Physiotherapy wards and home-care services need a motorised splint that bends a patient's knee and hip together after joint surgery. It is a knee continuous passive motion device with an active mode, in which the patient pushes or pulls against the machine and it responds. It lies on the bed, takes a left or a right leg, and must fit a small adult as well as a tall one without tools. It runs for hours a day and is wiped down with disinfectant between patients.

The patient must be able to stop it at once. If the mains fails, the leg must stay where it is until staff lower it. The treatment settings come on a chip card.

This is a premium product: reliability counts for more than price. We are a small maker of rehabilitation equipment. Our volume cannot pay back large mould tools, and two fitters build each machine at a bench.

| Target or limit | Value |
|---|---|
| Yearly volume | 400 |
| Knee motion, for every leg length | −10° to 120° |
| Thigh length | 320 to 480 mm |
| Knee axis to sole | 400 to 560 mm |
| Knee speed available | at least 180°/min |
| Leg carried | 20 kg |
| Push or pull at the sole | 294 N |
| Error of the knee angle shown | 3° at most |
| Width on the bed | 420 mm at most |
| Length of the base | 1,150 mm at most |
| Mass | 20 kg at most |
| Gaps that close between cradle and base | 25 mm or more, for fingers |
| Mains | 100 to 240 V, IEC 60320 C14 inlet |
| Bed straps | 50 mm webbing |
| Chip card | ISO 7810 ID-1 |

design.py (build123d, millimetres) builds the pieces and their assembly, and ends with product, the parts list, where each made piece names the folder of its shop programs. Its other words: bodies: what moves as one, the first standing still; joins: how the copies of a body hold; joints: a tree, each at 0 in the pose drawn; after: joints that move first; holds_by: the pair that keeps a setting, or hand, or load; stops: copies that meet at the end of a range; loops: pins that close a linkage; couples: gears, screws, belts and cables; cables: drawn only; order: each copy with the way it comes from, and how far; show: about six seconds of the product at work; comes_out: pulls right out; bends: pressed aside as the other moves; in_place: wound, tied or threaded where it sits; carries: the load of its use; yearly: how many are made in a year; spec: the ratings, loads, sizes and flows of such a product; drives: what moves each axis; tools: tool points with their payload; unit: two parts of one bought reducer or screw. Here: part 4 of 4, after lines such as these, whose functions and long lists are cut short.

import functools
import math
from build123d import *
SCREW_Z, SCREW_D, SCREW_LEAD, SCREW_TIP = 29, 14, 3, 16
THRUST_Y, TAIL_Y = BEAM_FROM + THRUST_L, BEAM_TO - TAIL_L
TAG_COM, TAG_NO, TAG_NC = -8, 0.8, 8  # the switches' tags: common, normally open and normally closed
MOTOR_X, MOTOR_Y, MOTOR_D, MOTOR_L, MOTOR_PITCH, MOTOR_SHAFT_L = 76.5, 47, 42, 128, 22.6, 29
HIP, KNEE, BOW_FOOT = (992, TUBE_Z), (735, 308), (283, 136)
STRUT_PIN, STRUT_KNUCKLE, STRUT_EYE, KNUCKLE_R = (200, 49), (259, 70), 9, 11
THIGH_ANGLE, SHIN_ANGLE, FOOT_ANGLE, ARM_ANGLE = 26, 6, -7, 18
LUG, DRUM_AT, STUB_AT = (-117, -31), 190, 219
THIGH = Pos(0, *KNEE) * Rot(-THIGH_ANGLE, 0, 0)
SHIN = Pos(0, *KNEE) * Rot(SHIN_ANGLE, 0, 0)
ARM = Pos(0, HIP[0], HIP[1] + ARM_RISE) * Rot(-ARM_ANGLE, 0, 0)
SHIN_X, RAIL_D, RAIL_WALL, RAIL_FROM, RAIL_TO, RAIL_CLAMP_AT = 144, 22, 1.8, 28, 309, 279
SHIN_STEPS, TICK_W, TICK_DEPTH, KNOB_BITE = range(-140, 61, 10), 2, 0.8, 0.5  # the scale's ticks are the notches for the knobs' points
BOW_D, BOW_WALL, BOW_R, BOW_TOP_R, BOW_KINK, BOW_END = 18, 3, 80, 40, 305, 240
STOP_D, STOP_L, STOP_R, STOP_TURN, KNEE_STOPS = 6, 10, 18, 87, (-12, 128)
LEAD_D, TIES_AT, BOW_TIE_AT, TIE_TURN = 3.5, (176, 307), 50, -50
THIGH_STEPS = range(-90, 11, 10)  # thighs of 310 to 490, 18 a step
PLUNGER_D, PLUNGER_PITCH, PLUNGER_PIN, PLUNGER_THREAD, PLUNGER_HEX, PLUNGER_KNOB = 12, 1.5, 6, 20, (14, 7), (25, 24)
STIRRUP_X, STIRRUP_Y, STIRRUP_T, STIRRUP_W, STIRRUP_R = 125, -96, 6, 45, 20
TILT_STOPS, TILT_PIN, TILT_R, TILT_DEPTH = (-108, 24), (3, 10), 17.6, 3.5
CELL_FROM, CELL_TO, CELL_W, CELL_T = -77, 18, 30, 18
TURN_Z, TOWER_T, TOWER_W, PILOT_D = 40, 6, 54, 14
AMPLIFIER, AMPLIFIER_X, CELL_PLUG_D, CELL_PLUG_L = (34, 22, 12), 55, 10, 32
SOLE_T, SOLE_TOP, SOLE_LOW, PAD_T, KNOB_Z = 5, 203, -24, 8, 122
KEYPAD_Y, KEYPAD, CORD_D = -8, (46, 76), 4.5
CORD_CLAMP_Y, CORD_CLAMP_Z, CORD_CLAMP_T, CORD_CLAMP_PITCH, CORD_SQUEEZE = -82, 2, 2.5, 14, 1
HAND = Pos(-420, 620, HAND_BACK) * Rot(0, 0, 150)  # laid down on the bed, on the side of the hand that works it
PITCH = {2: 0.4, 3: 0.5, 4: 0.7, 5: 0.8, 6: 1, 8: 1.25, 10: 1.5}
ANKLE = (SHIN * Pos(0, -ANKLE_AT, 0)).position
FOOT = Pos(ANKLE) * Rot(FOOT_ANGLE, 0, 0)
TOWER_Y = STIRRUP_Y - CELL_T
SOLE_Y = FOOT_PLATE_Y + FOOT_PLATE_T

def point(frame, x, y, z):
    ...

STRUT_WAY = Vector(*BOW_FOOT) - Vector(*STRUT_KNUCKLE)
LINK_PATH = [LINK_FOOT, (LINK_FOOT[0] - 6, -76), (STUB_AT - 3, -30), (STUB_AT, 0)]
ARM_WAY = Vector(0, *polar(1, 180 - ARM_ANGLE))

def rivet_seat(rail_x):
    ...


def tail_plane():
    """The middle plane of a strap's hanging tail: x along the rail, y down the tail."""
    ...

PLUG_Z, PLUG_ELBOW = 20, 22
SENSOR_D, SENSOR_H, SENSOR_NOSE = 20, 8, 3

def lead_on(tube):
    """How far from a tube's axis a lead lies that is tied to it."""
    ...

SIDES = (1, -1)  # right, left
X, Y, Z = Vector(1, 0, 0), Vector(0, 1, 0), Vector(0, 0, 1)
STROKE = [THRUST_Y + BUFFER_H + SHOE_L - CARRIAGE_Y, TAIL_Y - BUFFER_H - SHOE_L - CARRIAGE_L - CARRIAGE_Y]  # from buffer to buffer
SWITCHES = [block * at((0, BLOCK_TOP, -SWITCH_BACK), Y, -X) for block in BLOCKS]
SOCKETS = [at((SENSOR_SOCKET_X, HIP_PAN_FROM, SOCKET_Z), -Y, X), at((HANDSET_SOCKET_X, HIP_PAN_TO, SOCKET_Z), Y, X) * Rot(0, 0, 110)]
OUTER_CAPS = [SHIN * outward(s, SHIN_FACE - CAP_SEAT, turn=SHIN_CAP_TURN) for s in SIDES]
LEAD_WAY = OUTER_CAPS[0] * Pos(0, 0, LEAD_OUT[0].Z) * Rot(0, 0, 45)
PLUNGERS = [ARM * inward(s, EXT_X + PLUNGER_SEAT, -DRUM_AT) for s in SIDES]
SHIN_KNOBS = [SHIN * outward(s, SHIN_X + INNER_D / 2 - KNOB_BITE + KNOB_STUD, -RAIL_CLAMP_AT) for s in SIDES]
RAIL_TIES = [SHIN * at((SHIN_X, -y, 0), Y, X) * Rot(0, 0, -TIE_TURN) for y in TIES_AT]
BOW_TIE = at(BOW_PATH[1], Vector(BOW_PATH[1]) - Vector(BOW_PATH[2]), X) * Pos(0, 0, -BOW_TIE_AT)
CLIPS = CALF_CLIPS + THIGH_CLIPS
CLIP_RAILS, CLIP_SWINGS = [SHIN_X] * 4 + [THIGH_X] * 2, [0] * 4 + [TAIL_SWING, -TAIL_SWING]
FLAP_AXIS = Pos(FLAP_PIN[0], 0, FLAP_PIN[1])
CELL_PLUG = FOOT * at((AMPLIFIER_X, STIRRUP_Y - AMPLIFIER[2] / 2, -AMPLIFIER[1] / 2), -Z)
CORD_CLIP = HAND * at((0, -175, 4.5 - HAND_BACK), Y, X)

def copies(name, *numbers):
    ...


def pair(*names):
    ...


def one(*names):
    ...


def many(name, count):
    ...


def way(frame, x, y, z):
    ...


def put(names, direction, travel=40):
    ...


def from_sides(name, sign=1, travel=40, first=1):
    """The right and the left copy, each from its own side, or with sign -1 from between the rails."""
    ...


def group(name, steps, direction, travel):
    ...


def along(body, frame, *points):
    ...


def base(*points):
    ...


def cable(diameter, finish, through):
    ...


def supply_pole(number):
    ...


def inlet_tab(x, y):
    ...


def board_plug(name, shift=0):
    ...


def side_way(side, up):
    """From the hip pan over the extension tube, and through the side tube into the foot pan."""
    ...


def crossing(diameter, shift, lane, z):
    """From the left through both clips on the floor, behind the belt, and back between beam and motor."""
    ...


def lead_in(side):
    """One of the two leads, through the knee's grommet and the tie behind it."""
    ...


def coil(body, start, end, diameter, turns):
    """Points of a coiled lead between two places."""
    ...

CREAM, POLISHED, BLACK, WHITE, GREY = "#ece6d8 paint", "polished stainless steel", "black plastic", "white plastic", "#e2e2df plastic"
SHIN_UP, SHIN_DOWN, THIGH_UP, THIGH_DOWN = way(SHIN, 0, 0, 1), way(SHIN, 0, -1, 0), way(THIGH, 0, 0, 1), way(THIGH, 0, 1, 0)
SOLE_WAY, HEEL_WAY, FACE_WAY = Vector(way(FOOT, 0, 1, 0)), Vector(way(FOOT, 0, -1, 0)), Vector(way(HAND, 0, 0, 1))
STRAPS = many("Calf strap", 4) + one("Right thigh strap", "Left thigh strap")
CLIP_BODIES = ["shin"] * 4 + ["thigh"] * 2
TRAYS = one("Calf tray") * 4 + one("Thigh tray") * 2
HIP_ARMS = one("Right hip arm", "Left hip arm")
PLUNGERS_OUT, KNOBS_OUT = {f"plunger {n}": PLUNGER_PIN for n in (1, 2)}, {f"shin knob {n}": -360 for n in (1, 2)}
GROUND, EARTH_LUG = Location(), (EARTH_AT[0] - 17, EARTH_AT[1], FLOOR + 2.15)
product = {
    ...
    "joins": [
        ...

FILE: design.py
        *([f"Eyelet-{k + 1}", strap, "crimp"] for k, strap in enumerate(STRAPS)),
    ],
    "joints": [
        # The patient's knee, with the pelvis still, bends from -10 to 120 degrees at every thigh length. The rails' angle and the carriage are then:
        #   thigh   at -10       at 60       at 90       at 120
        #   310     -10,  -11    56, 184     85, 339     111, 500
        #   400     -10,  -61    61, 163     92, 347     120, 545
        #   490     -10, -111    64, 138     96, 346     127, 584
        # A step of the thigh length shifts the carriage by 5 or more at any one angle up to 90, so the encoder and the knee sensor tell which is set.
        # Past -10 the knee's own stop ends the stroke. The longest thigh takes the whole stroke, and meets the end switches with the rails at -11 and 127.
        {"name": "carriage", "type": "slide", "on": "base", "moves": "carriage", "at": [0, *STRUT_PIN], "axis": [0, 1, 0], "range": STROKE,
         "after": {**PLUNGERS_OUT, "thigh length": THIGH_STEPS[-1]}},
        {"name": "screw", "type": "hinge", "on": "base", "moves": "screw", "at": [0, THRUST_Y, SCREW_Z], "axis": [0, 1, 0]},
        {"name": "motor", "type": "hinge", "on": "base", "moves": "rotor", "at": [MOTOR_X, MOTOR_Y, SCREW_Z], "axis": [0, 1, 0]},
        # The shortest thigh swings the arms furthest.
        {"name": "hip", "type": "hinge", "on": "base", "moves": "hip arms", "at": [0, *HIP], "axis": [-1, 0, 0], "range": [-19, 82],
         "after": {**PLUNGERS_OUT, "thigh length": THIGH_STEPS[0]}},
        # The hands that pull the two knobs carry the cradle; let go, the pins spring into the next holes.
        *({"name": f"plunger {n}", "type": "slide", "on": "sleeves", "moves": f"plunger {n}", "at": list(place.position), "axis": list(-s * X),
           "range": [0, PLUNGER_PIN]} for n, s, place in zip((1, 2), SIDES, PLUNGERS)),
        {"name": "thigh length", "type": "slide", "on": "hip arms", "moves": "sleeves", "at": list(point(ARM, 0, -DRUM_AT, 0)),
         "axis": list(ARM_WAY), "range": [THIGH_STEPS[0], THIGH_STEPS[-1]], "after": {**PLUNGERS_OUT, "carriage": 200},
         "holds_by": ["Plunger knob-1", HIP_ARMS[0]]},  # the left plunger locks its arm too
        {"name": "link foot", "type": "hinge", "on": "sleeves", "moves": "links", "at": list(point(THIGH, 0, *LINK_PATH[0])), "axis": [1, 0, 0]},
        {"name": "link head", "type": "hinge", "on": "links", "moves": "thigh", "at": list(point(THIGH, 0, *LINK_PATH[-1])), "axis": [1, 0, 0]},
        {"name": "knee", "type": "hinge", "on": "thigh", "moves": "shin", "at": [0, *KNEE], "axis": [1, 0, 0], "range": [KNEE_STOPS[0] - THIGH_ANGLE - SHIN_ANGLE, 95]},
        *({"name": f"shin knob {n}", "type": "screw", "on": "shin", "moves": f"shin knob {n}", "at": list(place.position), "axis": list(-s * X),
           "pitch": PITCH[6], "range": [-3240, 0], "comes_out": True} for n, s, place in zip((1, 2), SIDES, SHIN_KNOBS)),
        {"name": "shin length", "type": "slide", "on": "shin", "moves": "inner rails", "at": list(point(SHIN, 0, -RAIL_TO, 0)), "axis": SHIN_DOWN,
         "range": [SHIN_STEPS[0], SHIN_STEPS[-1]], "after": KNOBS_OUT, "holds_by": ["Shin knob-1", "Inner rail-1"]},  # the left knob clamps its rail too
        # With the grips undone the stirrup's arms spring in, and the teeth click over in steps of 6 degrees.
        # With the longest leg fully bent, the lever passes 43 over the beam with the foot square, and 26 with the tilt on its stop.
        {"name": "foot tilt", "type": "hinge", "on": "inner rails", "moves": "stirrup", "at": list(ANKLE), "axis": [1, 0, 0],
         "range": list(TILT_STOPS), "holds_by": ["Stirrup disc-1", "Drum disc-1"]},
        {"name": "foot turn", "type": "hinge", "on": "stirrup", "moves": "foot plate", "at": list(point(FOOT, 0, TOWER_Y, TURN_Z)), "axis": list(SOLE_WAY),
         "range": [-65, 65], "holds_by": ["Hub washer-1", "Tower plate-1"]},
        *({"name": f"flap {k + 1}", "type": "hinge", "on": CLIP_BODIES[k], "moves": f"flap {k + 1}", "at": list((clip * FLAP_AXIS).position),
           "axis": way(clip, 0, -1, 0), "range": [0, 214 if CLIP_BODIES[k] == "shin" else 210], "holds_by": [f"Flap-{k + 1}", STRAPS[k]]} for k, clip in enumerate(CLIPS)),
    ],
    "stops": [
        {"joint": "knee", "at": KNEE_STOPS[0] - THIGH_ANGLE - SHIN_ANGLE, "between": ["Stop pin-1", "Shin plate-1"]},
        *({"joint": "thigh length", "at": THIGH_STEPS[k], "between": ["Pointer pin-1", "Sleeve-1"]} for k in (0, -1)),
        *({"joint": "shin length", "at": SHIN_STEPS[k], "between": ["Rail stop screw-1", "Inner rail-1"]} for k in (0, -1)),
        *({"joint": "foot tilt", "at": tilt, "between": ["Tilt pin-1", "Ankle drum-1"]} for tilt in TILT_STOPS),
    ],
    "loops": [
        {"between": ["shin", "carriage"], "at": [0, *STRUT_PIN], "axis": [1, 0, 0]},
        {"between": ["shin", "sleeves"], "at": list(point(SHIN, 0, *LUG)), "axis": [1, 0, 0]},
    ],
    "couples": [
        {"follows": "screw", "drive": "carriage", "ratio": -360 / SCREW_LEAD, "between": ["Lead screw-1", "Lead nut-1"], "unit": True},
        {"follows": "motor", "drive": "screw", "between": ["Pulley-2", "Pulley-1"], "belt": "Belt-1"},
    ],
    "bends": [[f"Switch lever-{n}", f"Slide shoe-{n}"] for n in (1, 2)],
    # 0.9 N m at 600 rpm through the belt and a 3 mm lead, 36% efficient in all, gives 675 N at 30 mm/s.
    # The bridge's current limit sets the peak. Past 30 degrees of bend the controller lowers it to 450 N, to spare the bow.
    # 20 kg in the trays with 294 N at the sole ask up to 440 N at -10 degrees,
    # and at 120 degrees from 220 N with the longest thigh to 340 N with the shortest.
    "drives": [{"joint": "carriage", "by": ["Motor-1", "Motor shaft-1"], "rated": 650, "peak": 770, "speed": 30}],
    # The 20 kg are a leg that lies in trays and foot plate together; all of it is taken at the sole
    "tools": [{"on": "Sole plate-1", "at": list(point(FOOT, 0, SOLE_Y, TURN_Z)), "payload_kg": 20}],
    "order": [
        put("Foot pan-1", Z), put(many("Board standoff", 4) + one("Earth stud"), -Z),
        *from_sides("Side tube"), put("Hip pan-1", Y, 80), put(pair("Extension tube"), Y, 100),
        *from_sides("Belt bail", -1), *from_sides("Belt bail", -1, first=3),
        put(pair("Extension plug"), -Y, 14), put(many("Foot", 6) + pair("Saddle foot"), -Z),
        *from_sides("Tube grommet", -1, 9), *from_sides("Tube grommet", -1, 9, 3), put(pair("Wire clip"), Z),
        *group("spindle", [
            put(one("Lead screw", "Lead nut"), Z), put("Slide shoe-1", Y, 680), put("Carriage-1", Y, 680), put("Slide shoe-2", Y, 680),
            put(many("Shoe screw", 4), Y), put(many("Nut screw", 4), -Y),
            *group("thrust end", [put("Thrust block-1", Z), put(copies("Thrust bearing outer", 2) + copies("Thrust bearing inner", 2), Y),
                                  put("Bearing spacer-1", -Y), put(one("Thrust bearing outer", "Thrust bearing inner"), -Y), put(pair("Buffer"), Y),
                                  put(one("End switch", "Switch lever"), Z), put(pair("Switch screw"), Z)], -Y, 100),
            put("Lock nut-1", -Y, 70), put("Pulley-1", -Y, 60), put("Set screw-1", Z),
            *group("tail end", [put("Tail block-1", Z), put(one("Tail bearing outer", "Tail bearing inner"), -Y), put(copies("Buffer", 3, 4), -Y),
                                put(["End switch-2", "Switch lever-2"], Z), put(copies("Switch screw", 3, 4), Z)], Y, 40),
            put("Beam-1", Y, 825), put("Slot lip-1", Y, 740), put("Slot lip-2", Y, 740)], Z, 70),
        put(many("Block screw", 4), -Z),
        *group("gear motor", [put(one("Motor", "Motor shaft"), Z), put("Motor mount-1", -Y), put(many("Motor screw", 4), -Y),
                              put("Pulley-2", -Y), put("Set screw-2", Z)], Z, 70),
        {"put": ["Belt-1"], "in_place": "wound"},  # it is slipped over the pulleys with the motor slid in
        put(pair("Mount screw"), -Z),
        put(one("Power supply", "Terminal cover"), Z), put(many("Supply screw", 4), -Z), put("Mains inlet-1", Y), put("Earth terminal-1", Z), put("Earth nut-1", Z),
        put("Control board-1", Z), put(many("Board screw", 4), Z),
        put("Sensor socket-1", Y, 12), put("Socket-1", -Y, 12), put(one("Socket nut"), -Y), put("Socket nut-2", Y),
        # The leads come with crimped contacts; they are drawn through the open side tubes, and then clicked into their keyed housings.
        put(pair("Tube insert"), -Y), put(pair("Side tube plug"), Y),
        put("End plate-1", -Y), put(pair("Corner cap"), -Y), put(pair("Corner screw"), -Y),
        *group("small cover", [put("Hip cover-1", Z), put(pair("Short post"), -Z)], Z, 70), put(copies("Post screw", 9, 10), -Z),
        *(step for n, s in zip((1, 2), SIDES) for step in group(f"hip link {n}", [
            put(f"Sleeve-{n}", Z), put(f"Sleeve drum-{n}", -ARM_WAY), put(f"Blade-{n}", ARM_WAY), put(f"Blade bush-{n}", s * X),
            put(HIP_ARMS[n - 1], -ARM_WAY, 120), put([f"Pointer pin-{n}", f"Hip bush-{n}"], s * X), put([f"Plunger body-{n}", f"Plunger knob-{n}"], -s * X)], Z, 60)),
        *from_sides("Hip pin"), put(pair("Hip clip"), Y),
        *group("lower leg", [put("Bow-1", Z), put("Strut-1", (0, -STRUT_WAY.X, -STRUT_WAY.Y)), put(pair("Shin rail"), SHIN_UP),
                             put(pair("Shin plate"), -Vector(SHIN_DOWN)), *from_sides("Clamp boss"), *from_sides("Clamp boss", -1, first=3), put(many("Clip stud", 4), SHIN_UP),
                             put("Strut bush-1", X), *from_sides("Knee bush", -1),
                             put(pair("Bow plug"), -Vector(SHIN_DOWN), 15), put(pair("Shin collar"), SHIN_UP)], Z, 60),
        put("Strut pin-1", X, 45), put(pair("Lug spacer"), -Z),
        *(put(f"{name}-{n}", sign * s * X) for n, s in zip((1, 2), SIDES) for name, sign in (("Lug screw", -1), ("Lug nut", 1))),
        # The cover goes on and off upward with its posts, while the carriage stands at the hip end
        put(many("Cover post", 4) + pair("Front post", "Side post"), Z), put(many("Post screw", 8), -Z), {"put": ["Foot cover-1"], "path": [[0, 0, 8], [0, -340, 0]]},
        *(step for n, s in zip((1, 2), SIDES) for step in group(f"thigh {n}", [
            put(f"Thigh rail-{n}", Z), put(f"Stub-{n}", s * X), put(f"Thigh plate-{n}", -Vector(THIGH_DOWN)), put([f"Knee pin-{n}", f"Stop pin-{n}"], -s * X),
            put(f"Clip stud-{n + 4}", THIGH_UP), put(f"Thigh collar-{n}", -s * X), put(f"Rail plug-{n}", THIGH_DOWN)], -s * X, 40)),
        *from_sides("Knee shim"), put(pair("Knee clip"), -Vector(THIGH_DOWN)), put("Knee magnet-1", X),
        *(step for n, s in zip((1, 2), SIDES) for step in group(f"link {n}", [put(f"S-link-{n}", Z), put(copies("Stub bush", n, n + 2), -s * X)], s * X, 30)),
        *(put(copies(name, n, n + 2), s * X) for name in ("Stub washer", "Stub screw") for n, s in zip((1, 2), SIDES)),
        put(pair("Sensor standoff"), X), put("Knee sensor-1", X),
        *group("sensor lid", [put("Sensor cap-1", Z), put("Knee grommet-1", way(LEAD_WAY, 1, 0, 0), 12)], X, 50), {"put": ["Lead tie-1"], "in_place": "tied"},
        put(pair("Sensor cap screw"), X), put("Knee cap-3", -X), put(copies("Cap screw", 5, 6), -X),
        *from_sides("Knee cap", -1), put(pair("Cap screw"), -X), put(copies("Cap screw", 3, 4), X),
        put(many("Strap clip", 4), SHIN_UP), put(copies("Strap clip", 5, 6), THIGH_UP),
        put(copies("Clip pin", 1, 3, 5), X), put(copies("Clip pin", 2, 4, 6), -X),
        *(step for name, ks, up in (("calf support", range(4), SHIN_UP), ("thigh support", (4, 5), THIGH_UP)) for step in group(name, [
            put(TRAYS[ks[0]], Z), *(put(copies("Tray rib", *range(n, 9, 2)), s * X) for n, s in zip((1, 2), SIDES) if 0 in ks), put([STRAPS[k] for k in ks], up),
            *(put(f"Tray rivet-{k + 1}", way(CLIPS[k] * rivet_seat(CLIP_RAILS[k]).location, 0, 0, 1), 12) for k in ks),
            *(put(f"Eyelet-{k + 1}", way(CLIPS[k] * tail_plane().location, 0, 0, 1), 10) for k in ks)], up, 170)),
        put(many("Flap", 4), SHIN_UP), put(copies("Flap", 5, 6), THIGH_UP), put(many("Flap pin", 4), SHIN_DOWN, 48), put(copies("Flap pin", 5, 6), THIGH_DOWN, 48),
        *group("foot unit", [
            put("Stirrup-1", Z), *from_sides("Tilt pin"), *from_sides("Stirrup disc"), put(copies("Disc screw", 1, 3), -X), put(copies("Disc screw", 2, 4), X),
            put(one("Load cell", "Cell amplifier"), HEEL_WAY), put(pair("Cell screw"), SOLE_WAY), put("Tower plate-1", HEEL_WAY), put(pair("Tower screw"), HEEL_WAY),
            put("Sensor cover-1", HEEL_WAY), put(pair("Sensor cover screw"), SOLE_WAY),
            *group("foot rest", [put("Foot plate-1", Z), put("Foot block-1", HEEL_WAY), put(many("Foot plate screw", 4), SOLE_WAY), put(one("Hub washer", "Foot block screw"), HEEL_WAY),
                                 put("Sole plate-1", SOLE_WAY), put("Sole knob-1", HEEL_WAY), put("Sole pad-1", SOLE_WAY), {"put": ["Instep strap-1"], "in_place": "threaded"}], SOLE_WAY, 60),
            put("Key washer-1", HEEL_WAY), put(one("Lever hub", "Lever handle"), HEEL_WAY),
            *(step for n, s in zip((1, 2), SIDES) for step in group(f"ankle {n}", [
                put(f"Ankle drum-{n}", Z), put(copies("Disc pin", n, n + 2), -s * X), put(f"Drum disc-{n}", -s * X),
                put(f"Inner rail-{n}", -Vector(SHIN_DOWN))], s * X, 20)),
            *from_sides("Grip washer"), *from_sides("Ankle grip")], SHIN_DOWN, 140),
        *from_sides("Shin knob"), *from_sides("Rail stop screw", -1), put("Cell plug-1", way(FOOT, 0, 0, -1), 20), {"put": pair("Cable tie") + one("Bow tie"), "in_place": "tied"},
        put("Sensor plug-1", -Y), put("Plug-1", Y),
        *group("handset", [put("Handset front-1", Z), put("Keypad-1", -FACE_WAY),
                           *group("handset circuit", [put("Handset board-1", Z), put("Display-1", FACE_WAY), put("Card reader-1", -FACE_WAY)], -FACE_WAY, 30),
                           put("Cord sleeve-1", -FACE_WAY),
                           *group("handset rear", [put("Handset back-1", Z), put("Cord clamp-1", FACE_WAY), put(pair("Cord clamp screw"), FACE_WAY)], -FACE_WAY, 40),
                           put(many("Handset screw", 4), -FACE_WAY)], Z, 60),
        put("Cord clip-1", Z),
    ],
    # Mains, 100-240 V: fused inlet with its switch -> supply; earth -> stud on the steel frame -> supply.
    # 24 V, 4.5 A: supply -> control board (5 A fuse, surge clamp) -> bridge (40 milliohm, limited to 3.6 A) -> stop relay -> motor (3.1 A rated, 1.6 A at 300 N).
    # 5 V, 1 A, made on the control board: its processor, the motor's encoder, both end switches, and by the two M12 sockets
    # the knee sensor and load-cell amplifier (black coiled lead, five cores) and the handset (white coiled cord, six cores, RS-485).
    # Stop: the relay holds itself through the handset's normally closed stop key. The key or a broken core drops it, and only the start key picks it up.
    # Limits: the normally closed end switches, and comparators on the knee sensor's second output, block the bridge without the processor.
    # One stands at -11 degrees. The other is set to the rails' angle for the prescribed bend plus 1 at the thigh length found (113 to 127 for 120),
    # and can be set only while the stop relay is dropped. A length that changes in use stops the drive.
    # The bridge reports the motor's current, so the controller turns back at the load that is set for the patient. The screw locks itself, so there is no brake.
    "cables": [
        cable(2.2, "brown plastic", base(inlet_tab(14, -7), (-82, 284, 41), (-116, 266, 34), *supply_pole(0))),
        cable(2.2, "blue plastic", base(inlet_tab(14, 7), (-84, 282, 29), (-110, 263, 29), *supply_pole(1))),
        cable(2.2, "#9ab81e plastic", base(inlet_tab(-11.5, 0), (-103, 286, 26), (-96, 277, 10), EARTH_LUG)),
        cable(2.2, "#9ab81e plastic", base(EARTH_LUG, (-94, 272, 9), (-106, 264, 20), *supply_pole(2))),
        *(cable(2.2, colour, base(*reversed(supply_pole(pole)), (-50, 260, z + 16), (-31, 232, z + 8), (-31, 170, z), (-31 + shift, 56, z), (-28 + shift, 41 + shift, 8),
                                  *crossing(2.2, 3 + shift / 2, 31 - shift, z), (56, 196, z + 2), (104, 198, z + 8), (122 + shift, 208, 28), board_plug("supply", shift)))
          for colour, pole, z, shift in (("red plastic", 6, 12, 2.5), (BLACK, 4, 8, -2.5))),
        *(cable(2.2, colour, base((MOTOR_X + 2 * shift, MOTOR_Y + MOTOR_L, SCREW_Z + 8), (MOTOR_X + 4 + 2 * shift, 210, 35), board_plug("motor", shift)))
          for colour, shift in (("red plastic", 2.5), (BLACK, -2.5))),
        cable(3, "grey plastic", base((MOTOR_X - 10, MOTOR_Y + MOTOR_L, SCREW_Z), (60, 220, 34), (62, 238, 32), board_plug("encoder"))),
        *(cable(1.4, "grey plastic", base(point(SWITCHES[0], tag, -9.3, 3.2), (tag, 41, 51), (tag / 2 + 4, 36 - k, 51), (18, 34 - k, 51), (32 + k, 46, 50), (31 + k, 120, 36),
                                          (30 + k, 200, 30), (50 + k, 262, 30), board_plug("switches", k - 3.5))) for tag, k in ((TAG_NC, 0), (TAG_COM, 2))),
        *(cable(1.4, "grey plastic", base(point(SWITCHES[1], tag, -9.3, 3.2), (-tag, 861 + k, 50), (-22, 863 + k, 49), (-36 - k, 848, 46), (-56 - k, 822, 34),
                                          *side_way(-1, 1 + k), (-90, 42 + k, 14), (-40, 32 + k, 7), *crossing(1.4, k - 1.8, 37 - k, 24 + k),
                                          (34, 200, 24 + k), (50 + k, 270, 27), board_plug("switches", 3.5 - k)))
          for tag, k in ((TAG_NC, 0), (TAG_COM, 1.6))),
        cable(3.5, WHITE, base(point(SOCKETS[1], 0, 0, -10), (-84, 830, 22), *side_way(-1, -2), (-90, 38, 12), (-40, 29, 8), *crossing(3.5, -4.5, 42, 18),
                               (56, 190, 20), (100, 192, 24), (122, 200, 36), (132, 256, 36), board_plug("handset"))),
        cable(3.5, BLACK, base(point(SOCKETS[0], 0, 0, -10), (104, 816, 26), *side_way(1, 0), (146, 74, 22), (147, 200, 20), (143, 234, 30), board_plug("sensors"))),
        cable(LEAD_D, BLACK, [*along("base", SOCKETS[0], (0, PLUG_ELBOW, PLUG_Z)), *coil("base", (107, 774, 50), (150, 754, 152), 8, 20),
                              *coil("shin", (152, 753, 158), (168, 735, 258), 8, 20),
                              *lead_in(1), *along("shin", OUTER_CAPS[0], (SENSOR_D / 2, 3, 25))]),
        # The load cell's lead hangs slack up to the bow's tie, for the longest lower leg at any tilt of the foot.
        cable(LEAD_D, BLACK, [*along("stirrup", CELL_PLUG, (0, 0, CELL_PLUG_L), (0, 0, CELL_PLUG_L + 12)),
                              *along("shin", GROUND, (50, 168, 172), (46, 214, 138), (96, 264, 130), (150, 302, 149), (157, 350, 188)),
                              *along("shin", BOW_TIE, (lead_on(BOW_D), 0, -8), (lead_on(BOW_D), 0, 8)),
                              *along("shin", SHIN, (155, -324, -22)), *along("shin", RAIL_TIES[1], (lead_on(RAIL_D), 0, -4), (lead_on(RAIL_D), 0, 4)),
                              *along("shin", SHIN, (155, -282, -15), (157, -262, -24), (157, -234, -24), (154, -200, -15)),
                              *along("shin", RAIL_TIES[0], (lead_on(RAIL_D), 0, -6), (lead_on(RAIL_D), 0, 6)),
                              *along("shin", SHIN, (159, -150, -11), (162, -138, -12), (162, -98, -12), (160, -70, -14), (165, -44, -24), (169, -22, -38)),
                              *lead_in(-1), *along("shin", OUTER_CAPS[0], (SENSOR_D / 2, -3, 25))]),
        cable(2, "grey plastic", along("stirrup", FOOT, (CELL_TO, STIRRUP_Y - 8, 0), (28, STIRRUP_Y - 7, 0), (38, STIRRUP_Y - 4, 0))),
        cable(CORD_D, WHITE, [*along("base", HAND, (0, -66, 1.5), (0, CORD_CLAMP_Y, -CORD_CLAMP_Z - (CORD_D - CORD_SQUEEZE) / 2),
                                     (0, -95, 0), (0, -104, 0), (0, -120, 0), (0, -148, -11)),
                              *along("base", CORD_CLIP, (0, 0, 6), (0, 0, -6)),
                              *coil("base", (-322, 790, 8), (-228, 880, 8), 10, 22),
                              *base((-196, 886, 20), (-160, 880, 44), (-128, 876, 41)), *along("base", SOCKETS[1], (0, PLUG_ELBOW, PLUG_Z))]),
    ],
    "show": [
        {"move": {"carriage": 575, "thigh length": 0}, "seconds": 2.6},
        {"move": {"carriage": -100, "thigh length": 0}, "seconds": 3},
        {"move": {"carriage": 0, "thigh length": 0}, "seconds": 0.8},
    ],
    "carries": [{"on": ["Calf tray-1", "Thigh tray-1"], "newtons": 200}],
    "spec": {"grams": 17000, "volts": 230, "watts": 108,
             "loads": [{"on": "Sole plate-1", "newtons": 294, "way": list(HEEL_WAY), "at": list(point(FOOT, 0, SOLE_Y + SOLE_T, TURN_Z))}]},
}
